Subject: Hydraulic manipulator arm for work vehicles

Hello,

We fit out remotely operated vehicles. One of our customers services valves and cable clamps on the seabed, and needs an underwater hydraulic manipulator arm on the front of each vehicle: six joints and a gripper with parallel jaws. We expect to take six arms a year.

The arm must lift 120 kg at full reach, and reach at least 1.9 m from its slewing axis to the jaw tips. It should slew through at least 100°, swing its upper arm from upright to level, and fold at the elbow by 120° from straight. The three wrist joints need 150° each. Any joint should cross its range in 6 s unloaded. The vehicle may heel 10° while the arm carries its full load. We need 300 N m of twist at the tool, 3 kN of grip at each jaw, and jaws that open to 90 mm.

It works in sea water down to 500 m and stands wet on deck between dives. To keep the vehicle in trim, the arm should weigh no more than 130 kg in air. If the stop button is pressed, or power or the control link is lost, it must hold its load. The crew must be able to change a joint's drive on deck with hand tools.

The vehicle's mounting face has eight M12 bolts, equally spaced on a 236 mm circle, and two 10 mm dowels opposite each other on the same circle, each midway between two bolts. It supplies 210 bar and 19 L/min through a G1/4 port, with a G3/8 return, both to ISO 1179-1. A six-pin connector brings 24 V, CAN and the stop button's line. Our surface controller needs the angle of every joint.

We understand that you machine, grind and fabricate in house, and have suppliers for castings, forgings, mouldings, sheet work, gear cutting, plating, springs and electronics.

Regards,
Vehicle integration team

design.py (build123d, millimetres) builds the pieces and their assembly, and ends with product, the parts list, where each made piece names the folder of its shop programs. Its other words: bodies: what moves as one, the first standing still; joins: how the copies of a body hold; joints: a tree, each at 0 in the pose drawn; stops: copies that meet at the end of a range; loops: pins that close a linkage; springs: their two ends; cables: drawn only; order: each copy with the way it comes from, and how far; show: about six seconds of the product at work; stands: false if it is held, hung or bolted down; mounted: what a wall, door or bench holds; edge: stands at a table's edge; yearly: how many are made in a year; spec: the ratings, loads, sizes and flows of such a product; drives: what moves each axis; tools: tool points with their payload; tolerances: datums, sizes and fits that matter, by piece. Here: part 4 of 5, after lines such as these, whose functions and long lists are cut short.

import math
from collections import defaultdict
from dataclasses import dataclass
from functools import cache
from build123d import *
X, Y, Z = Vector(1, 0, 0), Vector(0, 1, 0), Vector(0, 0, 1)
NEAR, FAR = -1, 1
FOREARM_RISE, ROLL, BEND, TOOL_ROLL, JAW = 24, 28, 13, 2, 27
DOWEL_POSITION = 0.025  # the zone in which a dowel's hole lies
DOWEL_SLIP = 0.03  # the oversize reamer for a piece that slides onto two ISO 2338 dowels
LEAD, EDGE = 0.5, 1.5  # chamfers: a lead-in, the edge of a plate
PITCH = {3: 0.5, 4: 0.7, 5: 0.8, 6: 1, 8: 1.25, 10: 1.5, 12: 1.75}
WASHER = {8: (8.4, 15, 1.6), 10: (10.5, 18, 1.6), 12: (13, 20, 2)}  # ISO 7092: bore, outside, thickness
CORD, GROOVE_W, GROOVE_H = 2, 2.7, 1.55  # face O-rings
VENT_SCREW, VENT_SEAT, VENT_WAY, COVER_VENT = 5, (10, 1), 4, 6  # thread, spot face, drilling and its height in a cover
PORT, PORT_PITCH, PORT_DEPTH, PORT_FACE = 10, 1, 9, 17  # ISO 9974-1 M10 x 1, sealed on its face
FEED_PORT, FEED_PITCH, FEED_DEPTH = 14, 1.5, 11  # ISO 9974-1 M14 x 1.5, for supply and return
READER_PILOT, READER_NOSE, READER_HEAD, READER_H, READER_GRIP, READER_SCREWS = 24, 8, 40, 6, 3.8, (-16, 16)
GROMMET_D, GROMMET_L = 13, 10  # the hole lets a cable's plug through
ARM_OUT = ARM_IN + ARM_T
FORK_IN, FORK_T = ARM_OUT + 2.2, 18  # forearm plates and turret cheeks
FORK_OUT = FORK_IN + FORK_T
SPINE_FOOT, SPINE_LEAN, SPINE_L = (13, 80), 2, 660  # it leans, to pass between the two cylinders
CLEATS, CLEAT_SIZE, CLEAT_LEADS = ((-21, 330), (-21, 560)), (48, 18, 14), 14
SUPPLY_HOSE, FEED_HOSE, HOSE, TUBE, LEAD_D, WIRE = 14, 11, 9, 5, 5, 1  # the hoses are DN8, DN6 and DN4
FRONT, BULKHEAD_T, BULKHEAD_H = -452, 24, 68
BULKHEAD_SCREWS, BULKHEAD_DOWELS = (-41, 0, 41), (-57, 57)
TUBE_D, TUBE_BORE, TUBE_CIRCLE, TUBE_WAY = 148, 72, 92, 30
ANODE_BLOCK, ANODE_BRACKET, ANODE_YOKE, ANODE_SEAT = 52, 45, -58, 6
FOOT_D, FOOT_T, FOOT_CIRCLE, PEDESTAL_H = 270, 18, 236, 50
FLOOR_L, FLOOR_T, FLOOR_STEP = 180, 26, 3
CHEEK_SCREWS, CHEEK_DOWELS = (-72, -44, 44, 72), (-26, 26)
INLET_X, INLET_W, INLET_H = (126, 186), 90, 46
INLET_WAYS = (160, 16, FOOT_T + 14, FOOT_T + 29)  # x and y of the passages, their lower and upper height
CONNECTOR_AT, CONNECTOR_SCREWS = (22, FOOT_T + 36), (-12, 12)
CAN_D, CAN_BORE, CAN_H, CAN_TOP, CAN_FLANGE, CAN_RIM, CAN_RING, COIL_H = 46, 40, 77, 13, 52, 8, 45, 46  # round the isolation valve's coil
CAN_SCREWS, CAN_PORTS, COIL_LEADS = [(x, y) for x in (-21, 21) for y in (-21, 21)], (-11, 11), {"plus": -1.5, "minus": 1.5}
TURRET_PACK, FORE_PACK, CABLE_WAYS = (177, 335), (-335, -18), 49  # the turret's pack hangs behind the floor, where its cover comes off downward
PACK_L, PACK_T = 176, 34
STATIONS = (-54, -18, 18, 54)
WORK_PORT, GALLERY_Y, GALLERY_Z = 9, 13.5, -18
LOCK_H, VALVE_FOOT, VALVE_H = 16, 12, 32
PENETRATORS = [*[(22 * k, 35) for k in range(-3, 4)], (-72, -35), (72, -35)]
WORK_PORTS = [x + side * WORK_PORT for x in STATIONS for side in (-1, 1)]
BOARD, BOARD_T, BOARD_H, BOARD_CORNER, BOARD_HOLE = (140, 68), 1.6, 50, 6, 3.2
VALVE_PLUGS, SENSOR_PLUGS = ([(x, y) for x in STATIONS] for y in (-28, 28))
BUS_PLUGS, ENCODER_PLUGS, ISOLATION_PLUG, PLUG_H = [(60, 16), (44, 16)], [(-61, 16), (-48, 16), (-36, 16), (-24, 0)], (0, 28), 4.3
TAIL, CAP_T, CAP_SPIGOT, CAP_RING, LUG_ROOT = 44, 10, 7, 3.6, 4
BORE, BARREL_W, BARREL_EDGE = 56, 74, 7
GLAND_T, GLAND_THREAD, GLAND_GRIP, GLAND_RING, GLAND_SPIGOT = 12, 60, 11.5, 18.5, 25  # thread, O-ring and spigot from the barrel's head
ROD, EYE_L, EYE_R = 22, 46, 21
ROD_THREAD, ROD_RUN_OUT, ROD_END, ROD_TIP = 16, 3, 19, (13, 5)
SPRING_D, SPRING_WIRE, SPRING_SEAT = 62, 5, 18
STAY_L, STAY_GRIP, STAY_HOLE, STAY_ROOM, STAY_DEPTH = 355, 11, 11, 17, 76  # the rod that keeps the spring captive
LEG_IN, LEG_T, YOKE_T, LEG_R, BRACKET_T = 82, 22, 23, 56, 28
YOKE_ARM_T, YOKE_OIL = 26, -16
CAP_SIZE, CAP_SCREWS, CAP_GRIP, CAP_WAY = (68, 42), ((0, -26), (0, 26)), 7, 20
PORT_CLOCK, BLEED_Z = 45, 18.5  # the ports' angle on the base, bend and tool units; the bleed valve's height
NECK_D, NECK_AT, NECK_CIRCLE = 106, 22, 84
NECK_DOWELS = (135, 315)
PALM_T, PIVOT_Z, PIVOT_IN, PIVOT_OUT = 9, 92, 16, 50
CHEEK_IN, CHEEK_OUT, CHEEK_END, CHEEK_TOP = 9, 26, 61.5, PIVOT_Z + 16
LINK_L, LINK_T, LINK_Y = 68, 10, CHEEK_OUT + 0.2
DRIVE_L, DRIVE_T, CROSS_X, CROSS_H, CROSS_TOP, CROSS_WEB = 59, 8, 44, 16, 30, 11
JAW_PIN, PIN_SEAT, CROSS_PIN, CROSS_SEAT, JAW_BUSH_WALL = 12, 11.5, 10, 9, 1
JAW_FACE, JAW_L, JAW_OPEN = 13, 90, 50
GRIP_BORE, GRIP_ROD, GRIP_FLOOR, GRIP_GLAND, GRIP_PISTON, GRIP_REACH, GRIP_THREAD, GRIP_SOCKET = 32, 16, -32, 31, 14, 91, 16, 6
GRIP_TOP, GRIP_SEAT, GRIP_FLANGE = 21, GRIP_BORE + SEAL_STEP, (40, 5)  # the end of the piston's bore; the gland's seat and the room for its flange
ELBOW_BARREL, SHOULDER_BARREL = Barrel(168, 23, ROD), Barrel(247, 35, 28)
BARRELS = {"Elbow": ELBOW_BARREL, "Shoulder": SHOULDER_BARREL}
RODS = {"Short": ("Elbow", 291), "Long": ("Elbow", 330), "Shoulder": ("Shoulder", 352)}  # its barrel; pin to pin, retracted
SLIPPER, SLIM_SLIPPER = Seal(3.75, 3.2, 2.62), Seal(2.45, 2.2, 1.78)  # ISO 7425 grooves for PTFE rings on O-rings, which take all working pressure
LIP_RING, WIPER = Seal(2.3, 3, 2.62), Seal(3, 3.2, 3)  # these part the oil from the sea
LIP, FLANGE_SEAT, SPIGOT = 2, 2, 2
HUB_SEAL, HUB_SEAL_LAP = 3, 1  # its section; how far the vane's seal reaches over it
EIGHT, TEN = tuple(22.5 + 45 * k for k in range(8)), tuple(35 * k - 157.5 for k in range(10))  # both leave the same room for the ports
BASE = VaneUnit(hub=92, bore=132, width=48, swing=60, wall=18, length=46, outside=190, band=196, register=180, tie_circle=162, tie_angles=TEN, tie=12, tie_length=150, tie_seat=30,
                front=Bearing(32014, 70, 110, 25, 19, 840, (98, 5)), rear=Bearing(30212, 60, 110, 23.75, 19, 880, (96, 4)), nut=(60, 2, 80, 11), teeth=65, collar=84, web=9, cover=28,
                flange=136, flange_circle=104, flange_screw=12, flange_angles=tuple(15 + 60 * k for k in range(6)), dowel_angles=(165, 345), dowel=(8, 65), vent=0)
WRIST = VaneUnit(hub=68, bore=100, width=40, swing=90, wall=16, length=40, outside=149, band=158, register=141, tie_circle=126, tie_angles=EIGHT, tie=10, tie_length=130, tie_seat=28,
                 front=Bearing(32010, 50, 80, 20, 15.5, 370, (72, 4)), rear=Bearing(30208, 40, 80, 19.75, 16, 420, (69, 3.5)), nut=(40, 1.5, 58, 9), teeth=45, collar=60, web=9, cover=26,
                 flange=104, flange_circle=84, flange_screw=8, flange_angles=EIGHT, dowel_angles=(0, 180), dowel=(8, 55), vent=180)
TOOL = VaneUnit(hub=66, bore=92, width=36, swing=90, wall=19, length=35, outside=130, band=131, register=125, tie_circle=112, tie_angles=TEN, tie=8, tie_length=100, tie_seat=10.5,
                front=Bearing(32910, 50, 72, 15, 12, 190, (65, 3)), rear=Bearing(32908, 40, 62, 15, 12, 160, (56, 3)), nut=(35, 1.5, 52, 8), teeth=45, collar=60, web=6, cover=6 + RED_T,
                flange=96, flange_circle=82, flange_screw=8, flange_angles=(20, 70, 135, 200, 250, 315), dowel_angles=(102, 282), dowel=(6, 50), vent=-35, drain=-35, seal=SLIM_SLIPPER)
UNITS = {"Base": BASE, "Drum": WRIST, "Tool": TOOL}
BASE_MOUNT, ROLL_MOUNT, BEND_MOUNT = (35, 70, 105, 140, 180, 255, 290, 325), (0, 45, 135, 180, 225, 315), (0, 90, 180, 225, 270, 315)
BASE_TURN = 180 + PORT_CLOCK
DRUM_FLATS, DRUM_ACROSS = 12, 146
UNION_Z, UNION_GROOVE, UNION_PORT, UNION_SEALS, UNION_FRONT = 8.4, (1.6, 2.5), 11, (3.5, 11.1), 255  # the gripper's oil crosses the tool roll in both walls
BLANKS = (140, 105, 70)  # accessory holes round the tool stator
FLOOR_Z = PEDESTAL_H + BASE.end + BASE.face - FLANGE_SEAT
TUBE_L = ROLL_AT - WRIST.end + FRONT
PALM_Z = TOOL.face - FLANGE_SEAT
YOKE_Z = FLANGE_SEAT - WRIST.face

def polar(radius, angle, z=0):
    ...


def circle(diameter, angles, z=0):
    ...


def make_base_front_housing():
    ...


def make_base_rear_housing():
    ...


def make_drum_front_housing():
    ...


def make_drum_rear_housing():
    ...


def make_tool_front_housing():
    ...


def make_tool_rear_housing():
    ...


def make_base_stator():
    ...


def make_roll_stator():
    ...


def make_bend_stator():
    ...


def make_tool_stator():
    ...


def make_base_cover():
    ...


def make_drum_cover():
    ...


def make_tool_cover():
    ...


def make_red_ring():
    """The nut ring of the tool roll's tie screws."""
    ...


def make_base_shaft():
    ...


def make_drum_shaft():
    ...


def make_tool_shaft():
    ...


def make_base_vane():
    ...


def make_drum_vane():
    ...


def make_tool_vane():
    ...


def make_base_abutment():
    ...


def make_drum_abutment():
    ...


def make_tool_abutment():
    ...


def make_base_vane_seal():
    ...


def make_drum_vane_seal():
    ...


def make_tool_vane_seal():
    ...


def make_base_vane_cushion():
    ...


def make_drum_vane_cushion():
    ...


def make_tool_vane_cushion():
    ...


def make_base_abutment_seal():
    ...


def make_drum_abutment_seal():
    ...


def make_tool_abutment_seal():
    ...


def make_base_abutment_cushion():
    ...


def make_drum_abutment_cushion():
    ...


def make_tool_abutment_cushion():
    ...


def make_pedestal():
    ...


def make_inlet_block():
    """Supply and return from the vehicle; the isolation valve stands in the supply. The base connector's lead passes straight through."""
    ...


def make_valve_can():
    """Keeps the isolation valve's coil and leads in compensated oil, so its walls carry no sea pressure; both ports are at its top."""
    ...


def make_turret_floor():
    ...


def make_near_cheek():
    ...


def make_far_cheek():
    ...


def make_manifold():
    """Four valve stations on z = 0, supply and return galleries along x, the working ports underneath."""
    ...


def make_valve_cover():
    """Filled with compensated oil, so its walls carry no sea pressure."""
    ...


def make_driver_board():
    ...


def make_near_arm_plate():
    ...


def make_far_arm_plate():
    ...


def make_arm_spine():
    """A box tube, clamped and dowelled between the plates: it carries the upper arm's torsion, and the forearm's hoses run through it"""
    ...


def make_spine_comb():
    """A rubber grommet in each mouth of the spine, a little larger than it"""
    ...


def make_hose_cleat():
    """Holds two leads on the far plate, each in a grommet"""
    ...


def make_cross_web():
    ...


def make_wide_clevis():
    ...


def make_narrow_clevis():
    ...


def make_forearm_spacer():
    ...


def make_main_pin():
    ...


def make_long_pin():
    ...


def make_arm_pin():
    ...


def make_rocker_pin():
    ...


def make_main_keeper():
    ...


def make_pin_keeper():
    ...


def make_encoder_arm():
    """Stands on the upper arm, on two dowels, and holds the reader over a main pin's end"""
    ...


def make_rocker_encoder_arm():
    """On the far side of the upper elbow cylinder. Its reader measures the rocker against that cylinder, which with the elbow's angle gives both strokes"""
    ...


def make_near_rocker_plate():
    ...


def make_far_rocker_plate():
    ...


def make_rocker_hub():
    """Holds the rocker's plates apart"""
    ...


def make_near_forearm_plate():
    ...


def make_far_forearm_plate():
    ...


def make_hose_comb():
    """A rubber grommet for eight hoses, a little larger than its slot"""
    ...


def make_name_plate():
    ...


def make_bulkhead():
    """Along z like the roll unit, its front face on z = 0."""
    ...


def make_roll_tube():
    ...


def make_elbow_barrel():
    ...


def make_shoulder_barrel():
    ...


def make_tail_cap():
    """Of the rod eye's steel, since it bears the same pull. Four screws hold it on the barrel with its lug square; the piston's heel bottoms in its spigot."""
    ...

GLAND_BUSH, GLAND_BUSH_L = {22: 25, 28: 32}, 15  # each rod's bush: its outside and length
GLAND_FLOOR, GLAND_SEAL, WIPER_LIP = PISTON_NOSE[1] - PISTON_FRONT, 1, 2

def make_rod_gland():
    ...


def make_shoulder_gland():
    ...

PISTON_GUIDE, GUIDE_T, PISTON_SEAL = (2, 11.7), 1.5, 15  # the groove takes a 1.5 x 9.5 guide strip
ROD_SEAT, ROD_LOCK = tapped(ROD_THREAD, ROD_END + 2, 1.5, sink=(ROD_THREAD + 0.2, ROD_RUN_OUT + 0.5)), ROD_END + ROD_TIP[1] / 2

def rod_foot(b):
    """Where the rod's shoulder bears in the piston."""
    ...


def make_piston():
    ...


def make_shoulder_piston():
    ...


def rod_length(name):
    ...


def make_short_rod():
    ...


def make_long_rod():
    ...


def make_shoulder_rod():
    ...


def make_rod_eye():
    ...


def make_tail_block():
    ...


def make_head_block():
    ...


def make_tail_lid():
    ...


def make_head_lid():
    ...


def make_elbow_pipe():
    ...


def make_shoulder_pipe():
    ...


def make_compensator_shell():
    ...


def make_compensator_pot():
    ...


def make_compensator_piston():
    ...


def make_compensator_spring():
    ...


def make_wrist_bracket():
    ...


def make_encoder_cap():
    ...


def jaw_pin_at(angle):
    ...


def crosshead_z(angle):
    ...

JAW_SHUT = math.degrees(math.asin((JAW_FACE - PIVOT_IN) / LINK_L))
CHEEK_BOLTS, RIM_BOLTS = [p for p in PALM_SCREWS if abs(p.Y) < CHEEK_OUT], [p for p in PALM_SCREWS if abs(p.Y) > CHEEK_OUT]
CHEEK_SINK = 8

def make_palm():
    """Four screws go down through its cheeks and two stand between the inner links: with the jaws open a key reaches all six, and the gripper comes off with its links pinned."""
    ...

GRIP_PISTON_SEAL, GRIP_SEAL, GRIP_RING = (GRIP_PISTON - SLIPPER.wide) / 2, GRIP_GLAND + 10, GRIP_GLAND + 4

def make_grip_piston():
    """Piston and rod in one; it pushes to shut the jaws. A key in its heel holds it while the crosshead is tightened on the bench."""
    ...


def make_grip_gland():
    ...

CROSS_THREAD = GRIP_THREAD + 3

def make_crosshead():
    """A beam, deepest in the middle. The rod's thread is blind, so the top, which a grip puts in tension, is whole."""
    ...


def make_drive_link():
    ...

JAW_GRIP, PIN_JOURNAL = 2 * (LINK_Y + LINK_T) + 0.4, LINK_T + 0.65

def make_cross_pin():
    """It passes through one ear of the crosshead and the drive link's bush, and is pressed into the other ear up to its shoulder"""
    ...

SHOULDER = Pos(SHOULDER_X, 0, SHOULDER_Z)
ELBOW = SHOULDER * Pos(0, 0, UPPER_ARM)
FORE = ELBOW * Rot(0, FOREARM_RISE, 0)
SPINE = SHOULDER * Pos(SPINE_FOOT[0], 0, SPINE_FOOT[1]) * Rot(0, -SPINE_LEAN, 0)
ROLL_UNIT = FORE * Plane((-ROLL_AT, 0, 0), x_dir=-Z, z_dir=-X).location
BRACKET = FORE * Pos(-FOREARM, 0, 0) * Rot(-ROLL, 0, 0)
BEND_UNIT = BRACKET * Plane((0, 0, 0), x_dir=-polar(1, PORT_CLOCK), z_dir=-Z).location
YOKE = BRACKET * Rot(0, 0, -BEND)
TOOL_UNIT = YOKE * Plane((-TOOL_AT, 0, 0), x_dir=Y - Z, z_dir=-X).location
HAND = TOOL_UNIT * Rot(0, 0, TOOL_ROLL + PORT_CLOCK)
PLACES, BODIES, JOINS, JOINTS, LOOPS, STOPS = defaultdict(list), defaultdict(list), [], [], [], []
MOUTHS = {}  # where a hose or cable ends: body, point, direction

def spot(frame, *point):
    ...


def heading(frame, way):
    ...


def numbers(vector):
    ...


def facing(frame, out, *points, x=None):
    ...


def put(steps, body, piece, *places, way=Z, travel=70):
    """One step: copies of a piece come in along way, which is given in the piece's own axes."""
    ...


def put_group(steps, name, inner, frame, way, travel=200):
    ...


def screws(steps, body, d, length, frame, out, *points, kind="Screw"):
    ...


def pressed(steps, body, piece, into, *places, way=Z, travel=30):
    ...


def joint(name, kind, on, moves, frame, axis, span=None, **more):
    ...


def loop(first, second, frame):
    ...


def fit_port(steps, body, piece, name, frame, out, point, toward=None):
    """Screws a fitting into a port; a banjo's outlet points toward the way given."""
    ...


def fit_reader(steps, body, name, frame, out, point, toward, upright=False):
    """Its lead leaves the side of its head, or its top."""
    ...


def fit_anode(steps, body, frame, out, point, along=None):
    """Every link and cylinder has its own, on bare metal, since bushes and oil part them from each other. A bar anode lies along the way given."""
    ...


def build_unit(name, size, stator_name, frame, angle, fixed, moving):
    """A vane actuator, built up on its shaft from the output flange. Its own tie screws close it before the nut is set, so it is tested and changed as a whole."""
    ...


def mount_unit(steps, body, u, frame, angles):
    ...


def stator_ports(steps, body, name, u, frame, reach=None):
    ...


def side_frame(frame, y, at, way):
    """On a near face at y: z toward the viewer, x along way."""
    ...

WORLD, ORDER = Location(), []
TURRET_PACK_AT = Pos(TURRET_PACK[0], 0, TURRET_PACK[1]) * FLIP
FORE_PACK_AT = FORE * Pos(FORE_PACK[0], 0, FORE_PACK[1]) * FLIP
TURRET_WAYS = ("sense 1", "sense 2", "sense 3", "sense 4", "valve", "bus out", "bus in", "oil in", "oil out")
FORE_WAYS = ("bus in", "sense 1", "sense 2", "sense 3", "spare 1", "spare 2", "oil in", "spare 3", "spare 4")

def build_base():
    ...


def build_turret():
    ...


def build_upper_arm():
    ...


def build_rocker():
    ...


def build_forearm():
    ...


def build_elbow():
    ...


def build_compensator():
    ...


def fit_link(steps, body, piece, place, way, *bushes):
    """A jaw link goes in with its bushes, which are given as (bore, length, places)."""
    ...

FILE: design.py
def build_hand():
    body = "hand"
    steps, drive = build_unit("tool", "Tool", "Tool stator", TOOL_UNIT, TOOL_ROLL, "yoke", body)
    for angle in BLANKS:
        screws(steps, "yoke", 6, 10, TOOL_UNIT, polar(1, angle), polar(TOOL.band / 2, angle), kind="Flush screw")
    stator_ports(steps, "yoke", "tool", TOOL, TOOL_UNIT)
    reach = TOOL.outside / 2 - 1
    fit_port(steps, "yoke", "Straight fitting", "grip A", TOOL_UNIT, -X, (-reach, 0, -TOOL.half - UNION_PORT))
    fit_port(steps, "yoke", "Banjo fitting", "grip B", TOOL_UNIT, polar(1, UNION_FRONT), polar(reach, UNION_FRONT, TOOL.half + UNION_PORT), polar(1, UNION_FRONT - 90, -0.2))
    cross = crosshead_z(JAW)
    inner, gland, piston = [], [], HAND * Pos(0, 0, cross - CROSS_H / 2 - GRIP_REACH)
    ram = put(inner, "grip piston", "Grip piston", piston)
    put(inner, "grip piston", f"Piston seal {GRIP_BORE}", piston * Pos(0, 0, GRIP_PISTON_SEAL), way=-Z, travel=30)
    put(gland, body, "Grip gland", HAND)
    put(gland, body, f"O-ring {GRIP_SEAT - 2 * CORD}x{CORD}", HAND * Pos(0, 0, GRIP_RING), way=-Z, travel=10)
    put(gland, body, f"Rod seal {GRIP_ROD}", HAND * Pos(0, 0, GRIP_SEAL), way=-Z, travel=20)
    put(gland, body, f"Wiper {GRIP_ROD}", HAND * Pos(0, 0, TOOL.face - WIPER_LIP - WIPER.wide), travel=20)
    put_group(inner, "grip gland", gland, HAND, Z, 90)
    yoke = []
    head = put(yoke, "grip piston", "Crosshead", HAND * Pos(0, 0, cross))
    x, z = jaw_pin_at(JAW)
    for jaw, frame in (("upper", HAND * Rot(0, 0, 180)), ("lower", HAND)):
        link = side_frame(frame, DRIVE_T / 2, (CROSS_X, cross), math.degrees(math.atan2(z - cross, x - CROSS_X)))
        fit_link(yoke, f"{jaw} drive link", "Drive link", link, X, (CROSS_PIN, DRIVE_T, link), (JAW_PIN, DRIVE_T, link * Pos(DRIVE_L, 0, 0)))
        pressed(yoke, "grip piston", "Cross pin", head, *facing(frame, Y if jaw == "lower" else -Y, (CROSS_X, 0, cross)))
    put_group(inner, "crosshead", yoke, HAND, Z, 40)
    put_group(steps, "grip ram", inner, HAND, Z, 110)
    links, fingers = [], []
    palm = put(links, body, "Palm", HAND)
    for jaw, frame in (("upper", HAND * Rot(0, 0, 180)), ("lower", HAND)):
        finger, outer, span, face = f"{jaw} finger", f"{jaw} outer link", PIVOT_OUT - PIVOT_IN, LINK_Y + LINK_T + 0.2
        place = frame * Pos(PIVOT_OUT, 0, PIVOT_Z) * Rot(0, JAW, 0)
        fit_link(links, outer, "Outer link", place, Z, *[(JAW_PIN, LINK_T, *facing(place, Y * side, (0, side * LINK_Y, 0), (0, side * LINK_Y, LINK_L))) for side in (NEAR, FAR)])
        joint(f"{jaw} outer link", "hinge", body, outer, frame * Pos(PIVOT_OUT, 0, PIVOT_Z), Y)
        joint(finger, "hinge", outer, finger, frame * Pos(x + span, 0, z), Y)
        for side, label in ((NEAR, "first"), (FAR, "second")):
            link = f"{jaw} {label} link"
            place = side_frame(frame, side * (LINK_Y + LINK_T / 2) + LINK_T / 2, (PIVOT_IN, PIVOT_Z), 90 - JAW)
            fit_link(links, link, "Inner link", place, Z * -side, (JAW_PIN, LINK_T, place, place * Pos(LINK_L, 0, 0)))
            pressed(links, body, "Link pin", palm, *facing(frame, Y * side, (PIVOT_IN, side * face, PIVOT_Z), (PIVOT_OUT, side * face, PIVOT_Z)), travel=30)
            joint(link, "hinge", body, link, frame * Pos(PIVOT_IN, 0, PIVOT_Z), Y)
            loop(link, finger, frame * Pos(x, side * LINK_Y, z))
        put(fingers, finger, "Finger", frame * Pos(x, 0, z))
        top = Y if jaw == "lower" else -Y
        pins = facing(frame, top, top * face + (x, 0, z), top * face + (x + span, 0, z), x=Z)
        put(fingers, finger, "Jaw pin", *pins, travel=80)
        put(fingers, finger, "Jaw clip", *[pin * Pos(0, 0, -JAW_GRIP - 1.12) for pin in pins], way=-X, travel=15)
        joint(f"{jaw} drive link", "hinge", "grip piston", f"{jaw} drive link", frame * Pos(CROSS_X, 0, cross), Y)
        loop(f"{jaw} drive link", finger, frame * Pos(x, 0, z))
    put_group(steps, "palm with links", links, HAND, Z, 120)
    screws(steps, body, 8, 40, HAND, Z, *[p + Z * (CHEEK_TOP - CHEEK_SINK) for p in CHEEK_BOLTS])
    screws(steps, body, 8, 20, HAND, Z, *[p + Z * (PALM_Z + PALM_T) for p in RIM_BOLTS])
    steps += fingers
    joint("grip", "slide", body, "grip piston", HAND, Z, (round(crosshead_z(JAW_OPEN) - cross + 0.1, 1), round(crosshead_z(JAW_SHUT) - cross - 0.1, 1)))
    return steps, drive, ["Tool shaft-1", ram]


def build_wrist():
    body, top = "bracket", WRIST.end + BRACKET_T
    put(ORDER, body, "Wrist bracket", BRACKET, way=-X)
    screws(ORDER, body, 8, 25, BRACKET, -X, *[(LEG_IN + 9, p.X, p.Y) for p in circle(WRIST.flange_circle, EIGHT)])
    unit, bend = build_unit("bend", "Drum", "Bend stator", BEND_UNIT, BEND, body, "yoke")
    stator_ports(unit, body, "bend", WRIST, BEND_UNIT)
    put_group(ORDER, "bend unit", unit, BRACKET, -Z)
    mount_unit(ORDER, body, WRIST, BEND_UNIT, BEND_MOUNT)
    fit_reader(ORDER, body, "bend", BRACKET, Z, (0, 0, WRIST.end + WRIST.room + READER_NOSE), X, True)
    cap = put(ORDER, body, "Encoder cap", BRACKET * Pos(0, 0, top))
    pressed(ORDER, body, "Grommet", cap, *facing(BRACKET, X, (CAP_SIZE[0] / 2 - GROMMET_L - 2, 0, top + CAP_WAY)))
    screws(ORDER, body, 4, 14, BRACKET, Z, *[(x, y, top + CAP_GRIP) for x, y in CAP_SCREWS])
    rim = DRUM_ACROSS / 2
    fit_port(ORDER, body, "Tube tee", "bend oil", BRACKET, Y, (0, rim, WRIST.end + 9.5), X)
    check = facing(BRACKET, -X, (-rim, 0, WRIST.end + BLEED_Z))[0]
    put(ORDER, body, "Bleed valve", check, travel=10)
    put(ORDER, body, "Push in fitting", check * Pos(0, 0, 33), travel=10)
    fit_anode(ORDER, body, BRACKET, Y, (LEG_IN + LEG_T / 2, LEG_R, ANODE_BRACKET), Z)
    MOUTHS["bleed"] = body, spot(check, 0, 0, 53), heading(check, Z)
    steps, body = [], "yoke"
    hand, tool, grip = build_hand()
    yoke = put(steps, body, "Wrist yoke", YOKE)
    fit_reader(steps, body, "tool", YOKE, X, (-LEG_IN - YOKE_T + TOOL.room + READER_NOSE, 0, 0), Y)
    pressed(steps, body, "Dowel 6x14", yoke, *facing(YOKE, -X, *[(7 - LEG_IN - YOKE_T, 0, side * NECK_CIRCLE / 2) for side in (-1, 1)]))
    put_group(steps, "hand", hand, YOKE, -X)
    screws(steps, body, 8, 25, YOKE, X, *[(-LEG_IN - 9, p.X, p.Y) for p in circle(NECK_CIRCLE, (45, 135, 225, 315))])
    fit_port(steps, body, "Tube banjo", "tool oil", YOKE, Y, (10 - LEG_IN - YOKE_T, LEG_R - 1, YOKE_OIL), Z)
    fit_anode(steps, body, YOKE, Y, (-LEG_IN - YOKE_T / 2, LEG_R, ANODE_YOKE), Z)
    put_group(ORDER, "yoke", steps, YOKE, -Z, 30)
    screws(ORDER, body, 8, 30, YOKE, -Z, *circle(WRIST.flange_circle, EIGHT, YOKE_Z - YOKE_ARM_T + 9))
    return bend, tool, grip


BASE_DRIVE = build_base()
build_turret()
SHOULDER_DRIVE = build_upper_arm()
build_rocker()
ROLL_DRIVE = build_forearm()
LOWER_DRIVE, UPPER_DRIVE = build_elbow()
build_compensator()
BEND_DRIVE, TOOL_DRIVE, GRIP_DRIVE = build_wrist()

LINKAGE = JOINTS[:]
JOINTS.clear()
joint("base", "hinge", "base", "turret", WORLD, Z, (-BASE.swing, BASE.swing))
# These three hinges follow their cylinders, and end where the pistons bottom. From the pose, the shoulder turns -3.5 to 107 degrees,
# the rocker -40 to 35 and the forearm on it -30 to 31. Each elbow cylinder has its own loop, closed by the elbow's and the rocker's encoders. The elbow's 134 degrees end 1 short of the stops, where the hoses still lie free.
# The ranges and drives of shoulder and elbow stand with the cylinders' strokes
joint("shoulder", "hinge", "turret", "upper arm", SHOULDER, -Y)
joint("elbow rocker", "hinge", "upper arm", "rocker", ELBOW, -Y)
joint("elbow", "hinge", "rocker", "forearm", ELBOW, -Y)
joint("forearm roll", "hinge", "forearm", "bracket", ROLL_UNIT, Z, (-WRIST.swing - ROLL, WRIST.swing - ROLL))
joint("wrist bend", "hinge", "bracket", "yoke", BEND_UNIT, Z, (-WRIST.swing - BEND, WRIST.swing - BEND))
joint("tool roll", "hinge", "yoke", "hand", TOOL_UNIT, Z, (-TOOL.swing - TOOL_ROLL, TOOL.swing - TOOL_ROLL))
JOINTS += LINKAGE


# Hoses and cables
FRAMES = {"base": WORLD, "turret": WORLD, "upper arm": SHOULDER, "forearm": FORE}
CABLES = []


def on(body, *points, frame=None):
    """Points (x, y, z) or (x, y, z, direction) that go with a body."""
    frame = frame or FRAMES[body]
    return [(body, spot(frame, *point[:3]), *[heading(frame, way) for way in point[3:]]) for point in points]


def crown(a, b):
    """The middle of a sharp bend, which keeps it on its circle."""
    chord, turn = b[1] - a[1], math.radians(a[2].get_angle(b[2]))
    return [(a[0], (a[1] + b[1]) / 2 + (a[2] - b[2]).normalized() * chord.length / 2 * math.tan(turn / 4), chord.normalized())] if turn > 1.1 and a[0] == b[0] else []


def cable(d, start, way, end, finish="black rubber"):
    """From one mouth to another; at a point without a direction it runs along the circle through that point and its neighbours."""
    first, last = (MOUTHS[mouth] if isinstance(mouth, str) else mouth for mouth in (start, end))
    stations = [first, *way, (*last[:2], -last[2])]
    chords = [b[1] - a[1] for a, b in zip(stations, stations[1:])]
    ways = [s[2] if len(s) > 2 else chords[k - 1] / chords[k - 1].length ** 2 + chords[k] / chords[k].length ** 2 for k, s in enumerate(stations)]
    points = [(s[0], s[1], way.normalized()) for s, way in zip(stations, ways)]
    points = [*[p for a, b in zip(points, points[1:]) for p in (a, *crown(a, b))], points[-1]]
    CABLES.append({"d": d, "finish": finish, "through": [[body, numbers(point), numbers(way)] for body, point, way in points]})


def through_far_plate(mouth):
    """Out of the forearm's valve pack, through the far plate."""
    x, _, z = spot(FORE.inverse(), MOUTHS[mouth][1])
    return on("forearm", (x, FORK_OUT, z, Y))


def into_forearm_pack(mouth):
    """In through the far plate, over the banjos and down into a connector."""
    x = spot(FORE.inverse(), MOUTHS[mouth][1]).X
    return on("forearm", (x, FORK_OUT, CABLE_WAYS, -Y), (x, -17, CABLE_WAYS, -Y))


def cleated(side):
    """Up the far plate, through both cleats."""
    return [(x + side * CLEAT_LEADS, ARM_OUT + CLEAT_SIZE[1] / 2, z + end * CLEAT_SIZE[2] / 2, Z) for x, z in CLEATS for end in (-1, 1)]


def through_spine(y):
    """Up the spine and round the elbow, in a wave that lets the arm straighten and stays above the cross web when it folds."""
    wave = on("rocker", (-52, y - 10, 2), frame=ELBOW) + on("forearm", (-102, y + 18, 21), (-150, y + 22, 11))
    return on("upper arm", (0, y, -2, Z), (0, y, SPINE_L + 2, Z), frame=SPINE) + wave


def lay_base():
    cable(SUPPLY_HOSE, "inlet P", on("base", (190, -160, 55), (300, -195, 90)) + on("turret", (455, -80, 255), (405, -22, 343)), "turret P")
    cable(SUPPLY_HOSE, "inlet T", on("base", (190, 155, 40), (300, 185, 80)) + on("turret", (455, 80, 255), (405, 22, 343)), "turret T")
    cable(HOSE, "turret 7", on("turret", (245, 8, 480), (320, 45, 495), (370, 120, 400)) + on("base", (225, 245, 205), (135, 150, 125)), "base A")
    cable(HOSE, "turret 8", on("turret", (257, 6, 460), (310, 34, 470), (350, 100, 395)) + on("base", (228, 218, 205), (148, 132, 125)), "base B")
    cable(LEAD_D, "inlet bus", on("base", (124, *CONNECTOR_AT, -X), (104, 22, 76, Z), (122, 24, 150), (190, 0, 205), (270, -45, 215)) + on("turret", (345, -65, 290), (325, -55, 395), (280, -42, 425)), "turret bus in")
    cable(LEAD_D, "isolation", on("base", (170, -38, 190), (240, -72, 195)) + on("turret", (345, -82, 290), (325, -68, 415), (250, -54, 455)), "turret valve")
    for pole, at in COIL_LEADS.items():
        cable(WIRE, f"coil {pole}", on("base", (INLET_WAYS[0], at - INLET_WAYS[1], FOOT_T + INLET_H + COIL_H + 11, -X)), f"can {pole}", "white plastic")
    cable(LEAD_D, "base encoder", on("base", (39, 0, 17.5, X - 2.3 * Z), (58, 0, 5, X), (190, 0, 5, X), (235, -40, 35), (240, -85, 130)) + on("turret", (345, -100, 290), (325, -78, 432), (235, -50, 468)), "turret sense 4")
    cable(TUBE, "turret oil out", on("turret", (262, 55, 425), (290, 105, 410), (300, 150, 330)) + on("base", (235, 135, 195), (178, 65, 153)), "can oil")
    cable(TUBE, "can oil on", on("base", (190, -80, 150), (232, -50, 122), (225, 30, 100), (150, 95, 78), (85, 112, 48)), "base oil")


def lay_upper_arm():
    for side, letter, port_name, x in ((NEAR, "A", "turret 1", 105), (FAR, "B", "turret 2", 125)):
        rise = 19 * (side + 1)
        loop_out = on("shoulder barrel", (-285, side * 82, 305 + rise, side * Y), (-243, side * 124, 300 + rise, X), frame=WORLD)
        cable(HOSE, f"shoulder {letter}", loop_out + on("turret", (-130, side * 125, 330), (0, side * 110, 430), (x - 20, side * 40, 480 + rise / 2)), port_name)
    cable(HOSE, "lower elbow A", on("upper arm", (231, 39, 466), (350, 46, 425), (530, 50, 335)) + on("turret", (445, 48, 575), (235, 36, 545)), "turret 4")
    cable(HOSE, "lower elbow B", on("upper arm", (180, -39, 466), (227, -39, 438), (340, -46, 400), (505, -50, 325)) + on("turret", (420, -48, 570), (220, -30, 540)), "turret 3")
    cable(HOSE, "upper elbow A", on("rocker", (24, 39, 1070), (87, 39, 1083), (144, 39, 1066), (204, 39, 1018), frame=SHOULDER) + on("upper arm", (345, 35, 800), (600, 20, 480)) + on("turret", (500, 15, 660), (280, 10, 570)), "turret 6")
    cable(HOSE, "upper elbow B", on("rocker", (-4, -39, 1088), (44, -39, 1110), (100, -39, 1090), (190, -39, 1001), frame=SHOULDER) + on("upper arm", (330, -35, 780), (560, -20, 490)) + on("turret", (465, -15, 675), (255, -10, 590)), "turret 5")
    cable(LEAD_D, "rocker encoder", on("rocker", (-10, 72, 897), frame=SHOULDER) + on("upper arm", (15, 135, 850), (30, 95, 720), (45, 70, 600), (60, 70, 420), (50, 66, 200), (52, 62, 95)) + on("turret", (-20, 30, 415), (50, -8, 500), (105, -26, 560), (165, -33, 490)), "turret sense 3")
    for side, letter in ((NEAR, "P"), (FAR, "T")):
        y = side * GALLERY_Y
        cable(FEED_HOSE, f"turret {letter} on", on("turret", (5, y, 326, -X - 1.4 * Z), (-47, y, 296, -X), (-96, y, 348, Z)) + through_spine(y), f"forearm {letter}")
    cable(LEAD_D, "shoulder encoder", on("upper arm", (0, 87, 50, Z), (20, 102, 100)) + on("turret", (0, 70, 545), (110, -25, 520)), "turret sense 2")
    cable(LEAD_D, "turret sense 1", on("turret", (85, -20, 440), (20, 70, 420), (-45, 128, 350)) + on("upper arm", (15, 150, 40), (12, 115, 170), (0, 82, 270), *cleated(1), (-22, 88, 650), (-14, 104, 725), (0, 87, 780, Z)), "elbow encoder")
    cable(TUBE, "pack oil on", on("upper arm", (110, -92, 305), (255, -95, 295)) + on("turret", (195, -70, 600), (105, 10, 585), (70, 30, 470)), "turret oil in")
    cable(TUBE, "pack oil", on("upper arm", (-60, -88, 270), (0, -85, 190), (68, -58, 140), (80, -14, 90), (56, 0, 62), (32, 0, 60, -X)) + through_spine(0) + on("forearm", (-176, 14, 12), (-202, -14, 27)), "forearm oil in")
    hanging = on("upper arm", (-55, 64, 625), (-80, 66, 665), (-112, 72, 708), (-160, 70, 730), (-225, 70, 712), (-300, 85, 660)) + on("forearm", (-263, 95, -336), (-320, 100, -324), (-368, 100, -256), (-420, 98, -121), (-432, 100, 0), (-414, 99, 36))
    cable(LEAD_D, "turret bus out", on("turret", (168, -74, 526), (120, 46, 556), (30, 125, 490), (-45, 165, 400)) + on("upper arm", (5, 165, 85), (-25, 100, 230), *cleated(-1)) + hanging + into_forearm_pack("forearm bus in"), "forearm bus in")


def lay_wrist():
    for k, (letter, dy) in enumerate((("A", 0), ("B", -11))):
        x = FORE_PACK[0] + WORK_PORTS[k]
        arc = on("forearm", (x - 18, 112 - dy, 42), (-455, 122 - dy, 92), (-532, 115 - dy, 130 - dy / 2), (-649, 90 + dy / 2, 182 - dy)) + on("yoke", (-852, 40 + dy, 215), (-925, 22 + dy, 199), (-968, 4 + 1.5 * dy, 158), (-966, 2 + 1.7 * dy, 112 + dy / 2), frame=FORE)
        cable(HOSE, f"forearm {k + 1}", through_far_plate(f"forearm {k + 1}") + arc, f"tool {letter}")
    ends = ([(-780, 70, 172), (-853, 30, 160), (-905, -5, 128)], [(-785, 95, 170), (-860, 80, 158), (-912, 78, 130)])
    for k, (letter, dy) in enumerate((("A", 0), ("B", 13))):
        x = FORE_PACK[0] + WORK_PORTS[2 + k]
        arc = on("forearm", (x - 14, 128 + dy, 32), (-440, 150 + dy, 68), (-505, 145 + dy, 104), (-577, 132 + dy, 136), (-682, 105 + dy, 164)) + on("yoke", *ends[k], frame=FORE)
        cable(HOSE, f"forearm {3 + k}", through_far_plate(f"forearm {3 + k}") + arc, f"grip {letter}")
    for k, (letter, dy) in enumerate((("A", 0), ("B", -16))):
        x = FORE_PACK[0] + WORK_PORTS[4 + k]
        arc = on("forearm", (x - 6, 112, 61, Z - X / 4), (-348 + 14 * k, 113, 114), (-395 + 8 * k, 88 + dy / 2, 168 + 11 * k), (-469, 52 + dy, 178 + 11 * k), (-536, 22 + 1.2 * dy, 198 + 4 * k))
        cable(HOSE, f"forearm {5 + k}", through_far_plate(f"forearm {5 + k}") + arc, f"roll {letter}")
    for k, letter in enumerate("AB"):
        x, y = FORE_PACK[0] + WORK_PORTS[6 + k], 112 + 11 * k
        hang = on("forearm", (x - 8, y, -14 - 11 * k, -Z - X / 4), (-366 + 6 * k, y, -146), (-353 + 6 * k, y, -351), (-322 + 6 * k, y, -462), (-318 + 8 * k, y + 22, -522 - 9 * k), (-362, y + 60, -528 - 9 * k), (-405, y + 50, -485), (-446, y + 20, -423), (-503, y, -260))
        cable(HOSE, f"forearm {7 + k}", through_far_plate(f"forearm {7 + k}") + hang + on("bracket", (-570, y + 10, -115), (-635 - 10 * k, 106 + 11 * k, -58 - 6 * k), frame=FORE), f"bend {letter}")
    hanging = on("upper arm", (-110, -60, 350), (-100, 100, 540), (-112, 140, 615), (-174, 180, 616), (-302, 215, 608), (-433, 215, 664)) + on("forearm", (-495, 175, -269)) + on("bracket", (-621, 130, -196), (-735, 100, -112), (-815, 96, -45), (-838, 100, 5), frame=FORE)
    cable(TUBE, "wrist oil", hanging, "bend oil on")
    cable(TUBE, "bend oil", on("bracket", (-695, 150, 20), (-660, 195, -5), frame=FORE) + on("forearm", (-600, 165, -40)), "roll oil")
    cable(TUBE, "bleed", on("bracket", (-151, 20, 80), frame=BRACKET) + on("yoke", (-144, 52, 85), (-127, 116, 91), (-87, 118, 76), (-88, 80, 48), frame=YOKE), "tool oil")
    tube = ROLL_UNIT * Pos(0, 0, -WRIST.end - TUBE_L)
    cable(LEAD_D, "roll encoder", on("forearm", (0, -16, TUBE_WAY, -Y), (0, -74, TUBE_WAY, -Y), frame=tube) + on("forearm", (-462, 104, 20), (-425, 106, 44), (-398, 103, 49)) + into_forearm_pack("forearm sense 1"), "forearm sense 1")
    top = WRIST.end + BRACKET_T + CAP_WAY
    cable(LEAD_D, "bend encoder", on("bracket", (14, 0, top, X), (36, 0, top, X), (80, 30, top - 6), frame=BRACKET) + on("forearm", (-650, 175, 70), (-550, 165, 70), (-460, 92, 75), (-395, 100, 68), (-364, 96, 54)) + into_forearm_pack("forearm sense 2"), "forearm sense 2")
    cable(LEAD_D, "tool encoder", on("yoke", (-85, LEG_R, 0, Y), (-62, 105, 0), frame=YOKE) + on("bracket", (-740, 190, 5), frame=FORE) + on("forearm", (-590, 175, 45), (-460, 86, 86), (-380, 92, 84), (-343, 94, 58)) + into_forearm_pack("forearm sense 3"), "forearm sense 3")


def wire_pack(body, frame, uses):
    """Inside a valve cover, each lead rises past the board's edge and comes down into its plug."""
    edge, top = BOARD[1] / 2 + 3.5, BOARD_H + BOARD_T + PLUG_H

    def lead(start, out, way, plug, side):
        (x, y), bend = plug, 6.5 if plug in BUS_PLUGS else 4.5
        rise = Vector(way[-1][0], side * edge, top)
        across = (Vector(x, y, top) - rise).normalized()
        turns = [rise + (across + Z) * bend, Vector(x, y, top) + (Z - across) * bend]
        over = [(*rise, Z), *[(*p, across) for p in turns[: 1 if abs(y) > 20 else 2]]]
        cable(WIRE, (body, spot(frame, *start), heading(frame, out)), on(body, *way, *over, frame=frame), (body, spot(frame, x, y, top), heading(frame, Z)), "white plastic")

    for x, valve, sensor in zip(STATIONS, VALVE_PLUGS, SENSOR_PLUGS):
        lead((x + 2, -13, LOCK_H + 22), -Y, [(x + 2, 8 - edge, LOCK_H + 22, -Y), (x + 2, -edge, LOCK_H + 30, Z)], (valve[0] + 2, valve[1]), -1)
        for side, plug in ((-1, valve), (1, sensor)):
            lead((x - 2, side * 32, LOCK_H / 2), Y * side, [(x - 2, side * edge, LOCK_H / 2 + 5.5, Z)], (plug[0] - 2, plug[1]), side)
    plugs = dict(zip(("valve", "bus in", "bus out", "sense 1", "sense 2", "sense 3", "sense 4"), [ISOLATION_PLUG, *BUS_PLUGS, *ENCODER_PLUGS]))
    for use, (x, y) in zip(uses, PENETRATORS):
        if use in plugs:
            lead((x, y, 7 - PACK_T), Z, [(x, y + 1.5, 0, Z), (x, edge, 30, Z)], plugs[use], 1)
    if "bus out" not in uses:  # a wire link in the last board's plug sends the stop loop back
        x, y = plugs["bus out"]
        cable(WIRE, *on(body, (x - 4, y, top, Z), frame=frame), on(body, (x, y, top + 4, X), frame=frame), *on(body, (x + 4, y, top, Z), frame=frame), "white plastic")


lay_base()
lay_upper_arm()
lay_wrist()
wire_pack("turret", TURRET_PACK_AT, TURRET_WAYS)
wire_pack("forearm", FORE_PACK_AT, FORE_WAYS)
ALUMINIUM, STAINLESS, HARD, BRONZE, RUBBER = "aluminium 6061-T6", "stainless steel 316", "stainless steel 420", "phosphor bronze", "rubber NBR"
HARD_STOCK = "heat treated to 32 HRC, yield 725 MPa"
BLACK, GOLD, PURPLE, RED, BLUE = (f"{colour} anodised aluminium" for colour in ("#17161a", "#c08a48", "#8a2a62", "#dc2030", "#1c4f96"))
MADE = {
    (ALUMINIUM, BLACK): ("Pedestal", "Base stator", "Base cover", "Inlet block", "Valve can", "Turret floor", "Near cheek", "Far cheek", "Manifold", "Near arm plate", "Far arm plate", "Arm spine", "Hose cleat", "Encoder arm",
                         "Rocker hub", "Near forearm plate", "Far forearm plate", "Forearm spacer", "Bulkhead", "Elbow barrel", "Shoulder barrel", "Tail block", "Head block", "Compensator pot", "Roll stator",
                         "Bend stator", "Drum cover", "Wrist bracket", "Encoder cap", "Wrist yoke", "Tool front housing", "Tool rear housing", "Tool stator", "Rocker encoder arm", "Base front housing",
                         "Base rear housing", "Drum front housing", "Drum rear housing", "Base abutment", "Drum abutment", "Tool abutment"),
    (ALUMINIUM, "aluminium"): ("Valve cover", "Cross web", "Roll tube", "Compensator shell", "Compensator piston"),
    (ALUMINIUM, GOLD): ("Main keeper", "Pin keeper", "Rod gland", "Shoulder gland", "Tail lid", "Head lid"),
    (ALUMINIUM, PURPLE): ("Near rocker plate", "Far rocker plate"),
    (ALUMINIUM, RED): ("Red ring",),
    (ALUMINIUM, BLUE): ("Name plate",),
    (STAINLESS, "polished stainless steel"): ("Tool cover", "Elbow pipe", "Shoulder pipe"),
    (HARD, "polished stainless steel"): ("Rod eye", "Palm", "Inner link", "Outer link"),
    (HARD, "chrome"): ("Short rod", "Long rod", "Shoulder rod", "Grip piston"),
    (HARD, "#c08a48 stainless steel"): ("Tail cap",),  # the straw tint of a stress relief
    ("stainless steel 304", "stainless steel"): ("Compensator spring",),
    (HARD, "stainless steel"): ("Base shaft", "Drum shaft", "Tool shaft", "Base vane", "Drum vane", "Tool vane", "Main pin", "Long pin", "Arm pin", "Rocker pin", "Crosshead", "Drive link", "Link pin",
                                "Cross pin", "Wide clevis", "Narrow clevis", "Piston", "Shoulder piston"),
    (STAINLESS, "stainless steel"): ("Jaw pin",),  # cold drawn bar: it lies bare in the titanium finger, and is about as noble
    (BRONZE, "bronze"): ("Grip gland",),
    ("PTFE", "#7a5a3a plastic"): [f"{size} {part} seal" for size in UNITS for part in ("vane", "abutment")],  # bronze-filled
    ("titanium grade 2", "#474c55 titanium"): ("Finger",),
    (RUBBER, "black rubber"): [*[f"{size} {part} cushion" for size in UNITS for part in ("vane", "abutment")], "Hose comb", "Spine comb"],
    ("FR4", "green"): ("Driver board",),
}
PIECES = {name: {"folder": name.lower().replace(" ", "_"), "material": material, "finish": finish} for (material, finish), names in MADE.items() for name in names}


def thread(male, d, pitch, start, end):
    return {"male": male, "d": d, "pitch": pitch, "from": list(start), "to": list(end)}


def along_z(male, d, pitch, start, end):
    return thread(male, d, pitch, (0, 0, start), (0, 0, end))


def bought(name, what, material, finish, grams, *threads, **more):
    PIECES[name] = {"bought": what, "material": material, "finish": finish, "grams": grams, **({"threads": list(threads)} if threads else {}), **more}


for name in PLACES:
    kind, _, size = name.rpartition(" ")
    if kind in ("Screw", "Button screw", "Flush screw", "Dowel"):  # A4-80 screws and A4 dowels; the tie screws are A4-100, drawn to 22 kN (M8), 30 kN (M10) and 40 kN (M12)
        standard = {"Screw": "ISO4762", "Button screw": "ISO7380", "Flush screw": "ISO10642", "Dowel": "ISO2338"}[kind]
        PIECES[name] = {"bought": f"{standard} {size}", "material": STAINLESS, "finish": "blackened steel" if kind == "Screw" else "stainless steel"}
    elif kind == "O-ring":  # 90 Shore A
        PIECES[name] = {"bought": f"ORING {size}", "material": RUBBER}
    elif kind in ("Piston seal", "Rod seal", "Shaft seal"):
        d, seal = int(size.split("x")[0]), SLIM_SLIPPER if size.endswith(f"x{SLIM_SLIPPER.wide}") else SLIPPER
        use, root = {"Piston seal": "piston", "Rod seal": "rod", "Shaft seal": "rotary"}[kind], d + 2 * seal.deep * (-1 if kind == "Piston seal" else 1)
        bought(name, f"double-acting {use} seal, carbon-filled PTFE slipper ring on an NBR O-ring of {seal.cord} cord, for an ISO 7425 groove {d} x {root:g} x {seal.wide}, 300 bar", RUBBER, "black rubber", round(d * seal.wide / 60, 1))
    elif kind == "Lip ring":
        bought(name, f"X-ring of {LIP_RING.cord} cord for a groove {size} x {float(size) + 2 * LIP_RING.deep:g} x {LIP_RING.wide}, NBR 70 Shore A, 50 bar", RUBBER, "black rubber", round(float(size) / 45, 1))
    elif kind == "Wiper":
        bought(name, f"rod wiper for a groove {size} x {int(size) + 2 * WIPER.deep} x {WIPER.wide}, NBR 90 Shore A", RUBBER, "black rubber", 1)
    elif kind == "Hub seal":
        bought(name, f"rotary face seal for a groove {int(size) - 2 * HUB_SEAL} x {size} x {HUB_SEAL}, bronze-filled PTFE bonded on NBR, 250 bar", RUBBER, "black rubber", round(int(size) / 20, 1))
    elif kind == "Jaw bush":
        bore, length = map(int, size.split("x"))
        bought(name, f"wrapped composite bush {bore} x {bore + 2 * JAW_BUSH_WALL} x {length}, bronze backed", BRONZE, "bronze", round(bore * length / 38, 1))
    elif kind == "Washer":
        bought(name, "small washer ISO 7092, {} x {} x {}, A4 300 HV".format(*WASHER[int(size)]), STAINLESS, "stainless steel", int(size) / 5)

for size, u in UNITS.items():
    for b in (u.front, u.rear):
        what = f"of taper roller bearing {b.number}, {b.bore} x {b.outside} x {b.width}"
        bought(f"Bearing cup {b.number}", f"cup {what}", "bearing steel 100Cr6", "ground steel", b.grams // 3)
        bought(f"Bearing cone {b.number}", f"cone {what}", "bearing steel 100Cr6", "ground steel", 2 * b.grams // 3)
    bought(f"Bearing nut M{u.nut[0]}", f"bearing nut KM{u.nut[0] // 5}, M{u.nut[0]} x {u.nut[1]}", "steel C45", "steel", {35: 55, 40: 85, 60: 170}[u.nut[0]], along_z(False, *u.nut[:2], 0, u.nut[3]))
    PIECES[f"{size} shaft"]["threads"] = [along_z(True, *u.nut[:2], -round(u.back) - 2, -u.tail)]
STUD, FEED_STUD = along_z(True, PORT, PORT_PITCH, 0, -7), along_z(True, FEED_PORT, FEED_PITCH, 0, -9)
bought("Encoder reader", "absolute magnetic encoder, 19 bit, RS-485, 5 V, potted for 300 bar, flanged, with the seal of its 24 mm pilot", STAINLESS, "stainless steel", 45)
bought("Encoder magnet", "encoder magnet in a stainless holder, M6", STAINLESS, "stainless steel", 7, along_z(True, 6, 1, 0, -7))
bought("Straight fitting", "hose end with swivel nut on a straight adaptor M10x1 with O-ring, DN4, 400 bar", STAINLESS, "stainless steel", 26, STUD)
bought("Long fitting", "hose end with swivel nut on a long adaptor M10x1 with O-ring, DN4, 400 bar", STAINLESS, "stainless steel", 40, STUD)
bought("Feed fitting", "hose end with swivel nut on a straight adaptor M14x1.5 with O-ring, DN6, 400 bar", STAINLESS, "stainless steel", 65, FEED_STUD)
bought("Supply fitting", "hose end with swivel nut on a straight adaptor M14x1.5 with O-ring, DN8, 350 bar", STAINLESS, "stainless steel", 72, FEED_STUD)
bought("Gallery plug", "screw plug M14x1.5 with O-ring, 400 bar", STAINLESS, "stainless steel", 16, FEED_STUD)
bought("Banjo fitting", "hose end M10x1 with O-ring, banjo, DN4, 400 bar", STAINLESS, "stainless steel", 34, STUD)
bought("Tube banjo", "push-in banjo fitting M10x1 with O-ring, for 5 mm tube", STAINLESS, "stainless steel", 28, STUD)
bought("Tube tee", "push-in double banjo fitting M10x1 with O-ring, for 5 mm tube", STAINLESS, "stainless steel", 34, STUD)
bought("Port plug", "screw plug M10x1 with O-ring, 400 bar", STAINLESS, "stainless steel", 8, STUD)
bought("Penetrator", "subsea bulkhead connector M10x1, 6 pins, keyed, with its moulded plug, 300 bar, 3 A", STAINLESS, "black rubber", 18, STUD)
bought("Base connector", "subsea flange connector, 6 pins, keyed, moulded on its lead, 24 V 3 A and CAN", STAINLESS, "black rubber", 30)
bought("Bleed valve", "in-line bleed valve M10x1, open straight through, with a relief to the sea at 1.5 bar", "brass C360", "brass", 40, STUD, along_z(False, PORT, PORT_PITCH, 33, 25))
bought("Fill coupling", "filling and test coupling M10x1 with O-ring, with its check valve and sealing cap", STAINLESS, "stainless steel", 24, STUD)
bought("Vent screw", "sealing screw M5x6, button head with an O-ring under it", STAINLESS, "stainless steel", 2, along_z(True, VENT_SCREW, PITCH[VENT_SCREW], 0, -6))
bought("Push in fitting", "push-in fitting M10x1 for 5 mm tube", "acetal (POM)", "#2038d8 plastic", 6, STUD)
bought("Grease nipple", "extended grease nipple M6", STAINLESS, "stainless steel", 14, along_z(True, 6, 1, 0, -5))
bought("Servo valve", "servo valve, nozzle and flapper, ISO 10372 size 01, 210 bar, 7 L/min, coil 200 ohm 20 mA, with its face seals", STAINLESS, "aluminium", 130)
bought("Lock valve", "sandwich plate with twin pilot-operated check and relief valves, ISO 10372 size 01, 250 bar, with its face seals", STAINLESS, "stainless steel", 130,
       *[thread(False, 6, 0.75, (0, side * 20, LOCK_H / 2), (0, side * 12, LOCK_H / 2)) for side in (-1, 1)])
bought("Pressure sensor", "strain gauge pressure sensor 12 x 18, 250 bar, amplified, 3.3 V", STAINLESS, "stainless steel", 10, along_z(True, 6, 0.75, 0, -6))
bought("Isolation valve", "solenoid cartridge valve, normally shut, M20x1.5 with its seals, 250 bar, 20 L/min, wet armature, potted coil for use under oil, 24 V 14 W", STAINLESS, "black plastic", 290, along_z(True, 20, 1.5, 0, -7.5))
bought("Board post", "hexagon standoff M3 x 50, male-female", "brass C360", "brass", 10, along_z(True, 3, 0.5, 0, -5), along_z(False, 3, 0.5, BOARD_H, BOARD_H - 8))
bought("Box seal", "O-ring 150 x 2, NBR", RUBBER, "black rubber", 2)
bought("Grommet", f"slit rubber cable bush {LEAD_D} x {GROMMET_D} x {GROMMET_L}", RUBBER, "black rubber", 1.5)
bought("Set screw", "set screw ISO4027 M4x6, cone point", STAINLESS, "stainless steel", 0.4, along_z(True, 4, 0.7, 1.5, 6))
bought("Eye bush", "wrapped composite bush 20 x 23 x 25, bronze backed", BRONZE, "bronze", 19)
bought("Main bush", "flanged composite bush 30 x 34 x 16, flange 42, bronze backed", BRONZE, "bronze", 31)
for d, outside in GLAND_BUSH.items():
    bought(f"Gland bush {d}", f"wrapped composite bush {d} x {outside} x {GLAND_BUSH_L}, bronze backed", BRONZE, "bronze", round((outside**2 - d**2) / 11))
bought("Guide ring", f"piston guide strip {BORE - 2 * GUIDE_T:g} x {BORE} x 9.5, carbon-filled PTFE, cut open", "PTFE", "black plastic", 8, flexible=True)
bought("Anode", "zinc anode 50 x 16", "zinc", "zinc", 180)
bought("Bar anode", "zinc anode 38 x 20 x 14", "zinc", "zinc", 65)
PIECES["Stay"] = {"bought": f"ROD M6x{STAY_L}", "material": STAINLESS, "finish": "stainless steel"}
bought("Stay nut", "self-locking flange nut M6, flange 14.2", STAINLESS, "stainless steel", 4, along_z(False, 6, 1, 0, 7.3))
PIECES["Jaw clip"] = {"bought": "DIN6799 9", "material": STAINLESS}
for size, b in BARRELS.items():
    PIECES[f"{size} barrel"]["threads"] = [along_z(False, GLAND_THREAD, 1.5, TAIL + b.length, TAIL + b.length - GLAND_GRIP)]
for name in ("Rod gland", "Shoulder gland"):
    PIECES[name]["threads"] = [along_z(True, GLAND_THREAD, 1.5, -2.5, LEAD - GLAND_GRIP)]
for name in RODS:
    PIECES[f"{name} rod"]["threads"] = [along_z(True, ROD_THREAD, 1.5, end + way * ROD_RUN_OUT, end + way * ROD_END) for end, way in ((0, -1), (rod_length(name), 1))]
for name, mouth, way in (("Piston", rod_foot(ELBOW_BARREL), -1), ("Shoulder piston", rod_foot(SHOULDER_BARREL), -1), ("Rod eye", -EYE_L, 1)):
    PIECES[name]["threads"] = [along_z(False, ROD_THREAD, 1.5, mouth + way * ROD_SEAT.sink[1], mouth + way * ROD_SEAT.depth)]
PIECES["Compensator piston"]["threads"] = [along_z(False, 6, 1, SPRING_SEAT, SPRING_SEAT - STAY_GRIP - 1)]
PIECES["Grip piston"]["threads"] = [along_z(True, 12, 1.75, GRIP_REACH + 3, GRIP_REACH + GRIP_THREAD)]
PIECES["Crosshead"]["threads"] = [along_z(False, 12, 1.75, -CROSS_H / 2, CROSS_THREAD - CROSS_H / 2)]


def drive(name, by, peak, speed):
    """Peak is what 210 bar gives, rated nine tenths of it."""
    # There is no friction brake: the lock valves hold the oil
    return {"joint": name, "by": by, "rated": round(0.9 * peak), "peak": round(peak), "speed": speed, "brake": True}


def flow(start, end, bar=210):
    """Oil from just inside one fitting to another, or to a point."""
    start, end = (MOUTHS[mouth][1] - MOUTHS[mouth][2] * 3 if isinstance(mouth, str) else mouth for mouth in (start, end))
    return {"of": "oil", "bar": bar, "in": numbers(start), "out": numbers(end), "bore": 3}


def dowelled(d, places):
    """Holes for a pair of dowels are drilled and reamed in one set-up, and each is measured."""
    return [{"at": numbers(place), "d": d, "position": DOWEL_POSITION} for place in places]


def flange_dowels(u, z, clock=0):
    return circle(u.flange_circle, [angle + clock for angle in u.dowel_angles], z)


def cheek_dowels(z, *sides):
    return [(x, side * (FORK_IN + FORK_T / 2), z + FLOOR_T - FLOOR_STEP) for x in CHEEK_DOWELS for side in sides]


GAUGED = 4  # how far down a dowel's hole is measured
DOWEL_HOLES = {
    **{f"{name} shaft": dowelled(8, flange_dowels(u, u.face - GAUGED)) for name, u in UNITS.items()},
    "Turret floor": dowelled(8 + DOWEL_SLIP, flange_dowels(BASE, FLANGE_SEAT + GAUGED, BASE_TURN)) + dowelled(8, cheek_dowels(-GAUGED, NEAR, FAR)),
    "Near cheek": dowelled(8 + DOWEL_SLIP, cheek_dowels(FLOOR_Z + GAUGED, NEAR)),
    "Far cheek": dowelled(8 + DOWEL_SLIP, cheek_dowels(FLOOR_Z + GAUGED, FAR)),
    **{f"{name} forearm plate": dowelled(8 + DOWEL_SLIP, [(FRONT + BULKHEAD_T / 2, side * (FORK_IN + GAUGED), z) for z in BULKHEAD_DOWELS]) for name, side in (("Near", NEAR), ("Far", FAR))},
    "Bulkhead": dowelled(8, [(x, side * (FORK_IN - GAUGED), -BULKHEAD_T / 2) for x in BULKHEAD_DOWELS for side in (NEAR, FAR)]),
    "Wrist bracket": dowelled(8 + DOWEL_SLIP, [(LEG_IN + LEG_T - FLANGE_SEAT - GAUGED, -p.Y, -p.X) for p in flange_dowels(WRIST, 0)]),
    "Wrist yoke": dowelled(8 + DOWEL_SLIP, flange_dowels(WRIST, YOKE_Z - FLANGE_SEAT - GAUGED, PORT_CLOCK)) + dowelled(6, [(GAUGED - LEG_IN - YOKE_T, 0, side * NECK_CIRCLE / 2) for side in (-1, 1)]),
    "Tool rear housing": dowelled(6 + DOWEL_SLIP, circle(NECK_CIRCLE, NECK_DOWELS, TOOL.length - GAUGED)),
    "Palm": dowelled(8 + DOWEL_SLIP, flange_dowels(TOOL, TOOL.face + GAUGED, -PORT_CLOCK)),
}


def pose(*values):
    return dict(zip(("base", "shoulder stroke", "lower elbow stroke", "upper elbow stroke", "forearm roll", "wrist bend", "tool roll", "grip"), values))


def copies(piece, shape):
    return [place * shape for place in PLACES[piece]]


if __name__ == "__main__":
    assembly = Compound(children=[
        *copies("Base shaft", make_base_shaft()),  # Base shaft
        *copies("Base cover", make_base_cover()),  # Base cover
        *copies("Base front housing", make_base_front_housing()),  # Base front housing
        *copies("Base vane", make_base_vane()),  # Base vane
        *copies("Base vane cushion", make_base_vane_cushion()),  # Base vane cushion
        *copies("Base vane seal", make_base_vane_seal()),  # Base vane seal
        *copies("Base abutment", make_base_abutment()),  # Base abutment
        *copies("Base abutment seal", make_base_abutment_seal()),  # Base abutment seal
        *copies("Base abutment cushion", make_base_abutment_cushion()),  # Base abutment cushion
        *copies("Base stator", make_base_stator()),  # Base stator
        *copies("Base rear housing", make_base_rear_housing()),  # Base rear housing
        *copies("Pedestal", make_pedestal()),  # Pedestal
        *copies("Inlet block", make_inlet_block()),  # Inlet block
        *copies("Valve can", make_valve_can()),  # Valve can
        *copies("Far cheek", make_far_cheek()),  # Far cheek
        *copies("Wide clevis", make_wide_clevis()),  # Wide clevis
        *copies("Near cheek", make_near_cheek()),  # Near cheek
        *copies("Turret floor", make_turret_floor()),  # Turret floor
        *copies("Manifold", make_manifold()),  # Manifold
        *copies("Driver board", make_driver_board()),  # Driver board
        *copies("Valve cover", make_valve_cover()),  # Valve cover
        *copies("Far arm plate", make_far_arm_plate()),  # Far arm plate
        *copies("Narrow clevis", make_narrow_clevis()),  # Narrow clevis
        *copies("Cross web", make_cross_web()),  # Cross web
        *copies("Arm spine", make_arm_spine()),  # Arm spine
        *copies("Spine comb", make_spine_comb()),  # Spine comb
        *copies("Near arm plate", make_near_arm_plate()),  # Near arm plate
        *copies("Hose cleat", make_hose_cleat()),  # Hose cleat
        *copies("Main pin", make_main_pin()),  # Main pin
        *copies("Main keeper", make_main_keeper()),  # Main keeper
        *copies("Shoulder barrel", make_shoulder_barrel()),  # Shoulder barrel
        *copies("Tail cap", make_tail_cap()),  # Tail cap
        *copies("Shoulder rod", make_shoulder_rod()),  # Shoulder rod
        *copies("Long rod", make_long_rod()),  # Long rod
        *copies("Rod eye", make_rod_eye()),  # Rod eye
        *copies("Rod gland", make_rod_gland()),  # Rod gland
        *copies("Shoulder gland", make_shoulder_gland()),  # Shoulder gland
        *copies("Shoulder piston", make_shoulder_piston()),  # Shoulder piston
        *copies("Piston", make_piston()),  # Piston
        *copies("Shoulder pipe", make_shoulder_pipe()),  # Shoulder pipe
        *copies("Tail block", make_tail_block()),  # Tail block
        *copies("Head block", make_head_block()),  # Head block
        *copies("Tail lid", make_tail_lid()),  # Tail lid
        *copies("Head lid", make_head_lid()),  # Head lid
        *copies("Long pin", make_long_pin()),  # Long pin
        *copies("Pin keeper", make_pin_keeper()),  # Pin keeper
        *copies("Arm pin", make_arm_pin()),  # Arm pin
        *copies("Near rocker plate", make_near_rocker_plate()),  # Near rocker plate
        *copies("Rocker hub", make_rocker_hub()),  # Rocker hub
        *copies("Far rocker plate", make_far_rocker_plate()),  # Far rocker plate
        *copies("Drum shaft", make_drum_shaft()),  # Drum shaft
        *copies("Drum cover", make_drum_cover()),  # Drum cover
        *copies("Drum front housing", make_drum_front_housing()),  # Drum front housing
        *copies("Drum vane", make_drum_vane()),  # Drum vane
        *copies("Drum vane cushion", make_drum_vane_cushion()),  # Drum vane cushion
        *copies("Drum vane seal", make_drum_vane_seal()),  # Drum vane seal
        *copies("Drum abutment", make_drum_abutment()),  # Drum abutment
        *copies("Drum abutment seal", make_drum_abutment_seal()),  # Drum abutment seal
        *copies("Drum abutment cushion", make_drum_abutment_cushion()),  # Drum abutment cushion
        *copies("Roll stator", make_roll_stator()),  # Roll stator
        *copies("Drum rear housing", make_drum_rear_housing()),  # Drum rear housing
        *copies("Roll tube", make_roll_tube()),  # Roll tube
        *copies("Bulkhead", make_bulkhead()),  # Bulkhead
        *copies("Far forearm plate", make_far_forearm_plate()),  # Far forearm plate
        *copies("Hose comb", make_hose_comb()),  # Hose comb
        *copies("Forearm spacer", make_forearm_spacer()),  # Forearm spacer
        *copies("Near forearm plate", make_near_forearm_plate()),  # Near forearm plate
        *copies("Name plate", make_name_plate()),  # Name plate
        *copies("Elbow barrel", make_elbow_barrel()),  # Elbow barrel
        *copies("Elbow pipe", make_elbow_pipe()),  # Elbow pipe
        *copies("Short rod", make_short_rod()),  # Short rod
        *copies("Rocker pin", make_rocker_pin()),  # Rocker pin
        *copies("Rocker encoder arm", make_rocker_encoder_arm()),  # Rocker encoder arm
        *copies("Encoder arm", make_encoder_arm()),  # Encoder arm
        *copies("Compensator pot", make_compensator_pot()),  # Compensator pot
        *copies("Compensator piston", make_compensator_piston()),  # Compensator piston
        *copies("Compensator spring", make_compensator_spring()),  # Compensator spring
        *copies("Compensator shell", make_compensator_shell()),  # Compensator shell
        *copies("Wrist bracket", make_wrist_bracket()),  # Wrist bracket
        *copies("Bend stator", make_bend_stator()),  # Bend stator
        *copies("Encoder cap", make_encoder_cap()),  # Encoder cap
        *copies("Tool shaft", make_tool_shaft()),  # Tool shaft
        *copies("Red ring", make_red_ring()),  # Red ring
        *copies("Tool cover", make_tool_cover()),  # Tool cover
        *copies("Tool front housing", make_tool_front_housing()),  # Tool front housing
        *copies("Tool vane", make_tool_vane()),  # Tool vane
        *copies("Tool vane cushion", make_tool_vane_cushion()),  # Tool vane cushion
        *copies("Tool vane seal", make_tool_vane_seal()),  # Tool vane seal
        *copies("Tool abutment", make_tool_abutment()),  # Tool abutment
        *copies("Tool abutment seal", make_tool_abutment_seal()),  # Tool abutment seal
        *copies("Tool abutment cushion", make_tool_abutment_cushion()),  # Tool abutment cushion
        *copies("Tool stator", make_tool_stator()),  # Tool stator
        *copies("Tool rear housing", make_tool_rear_housing()),  # Tool rear housing
        *copies("Grip piston", make_grip_piston()),  # Grip piston
        *copies("Grip gland", make_grip_gland()),  # Grip gland
        *copies("Crosshead", make_crosshead()),  # Crosshead
        *copies("Drive link", make_drive_link()),  # Drive link
        *copies("Cross pin", make_cross_pin()),  # Cross pin
        *copies("Palm", make_palm()),  # Palm
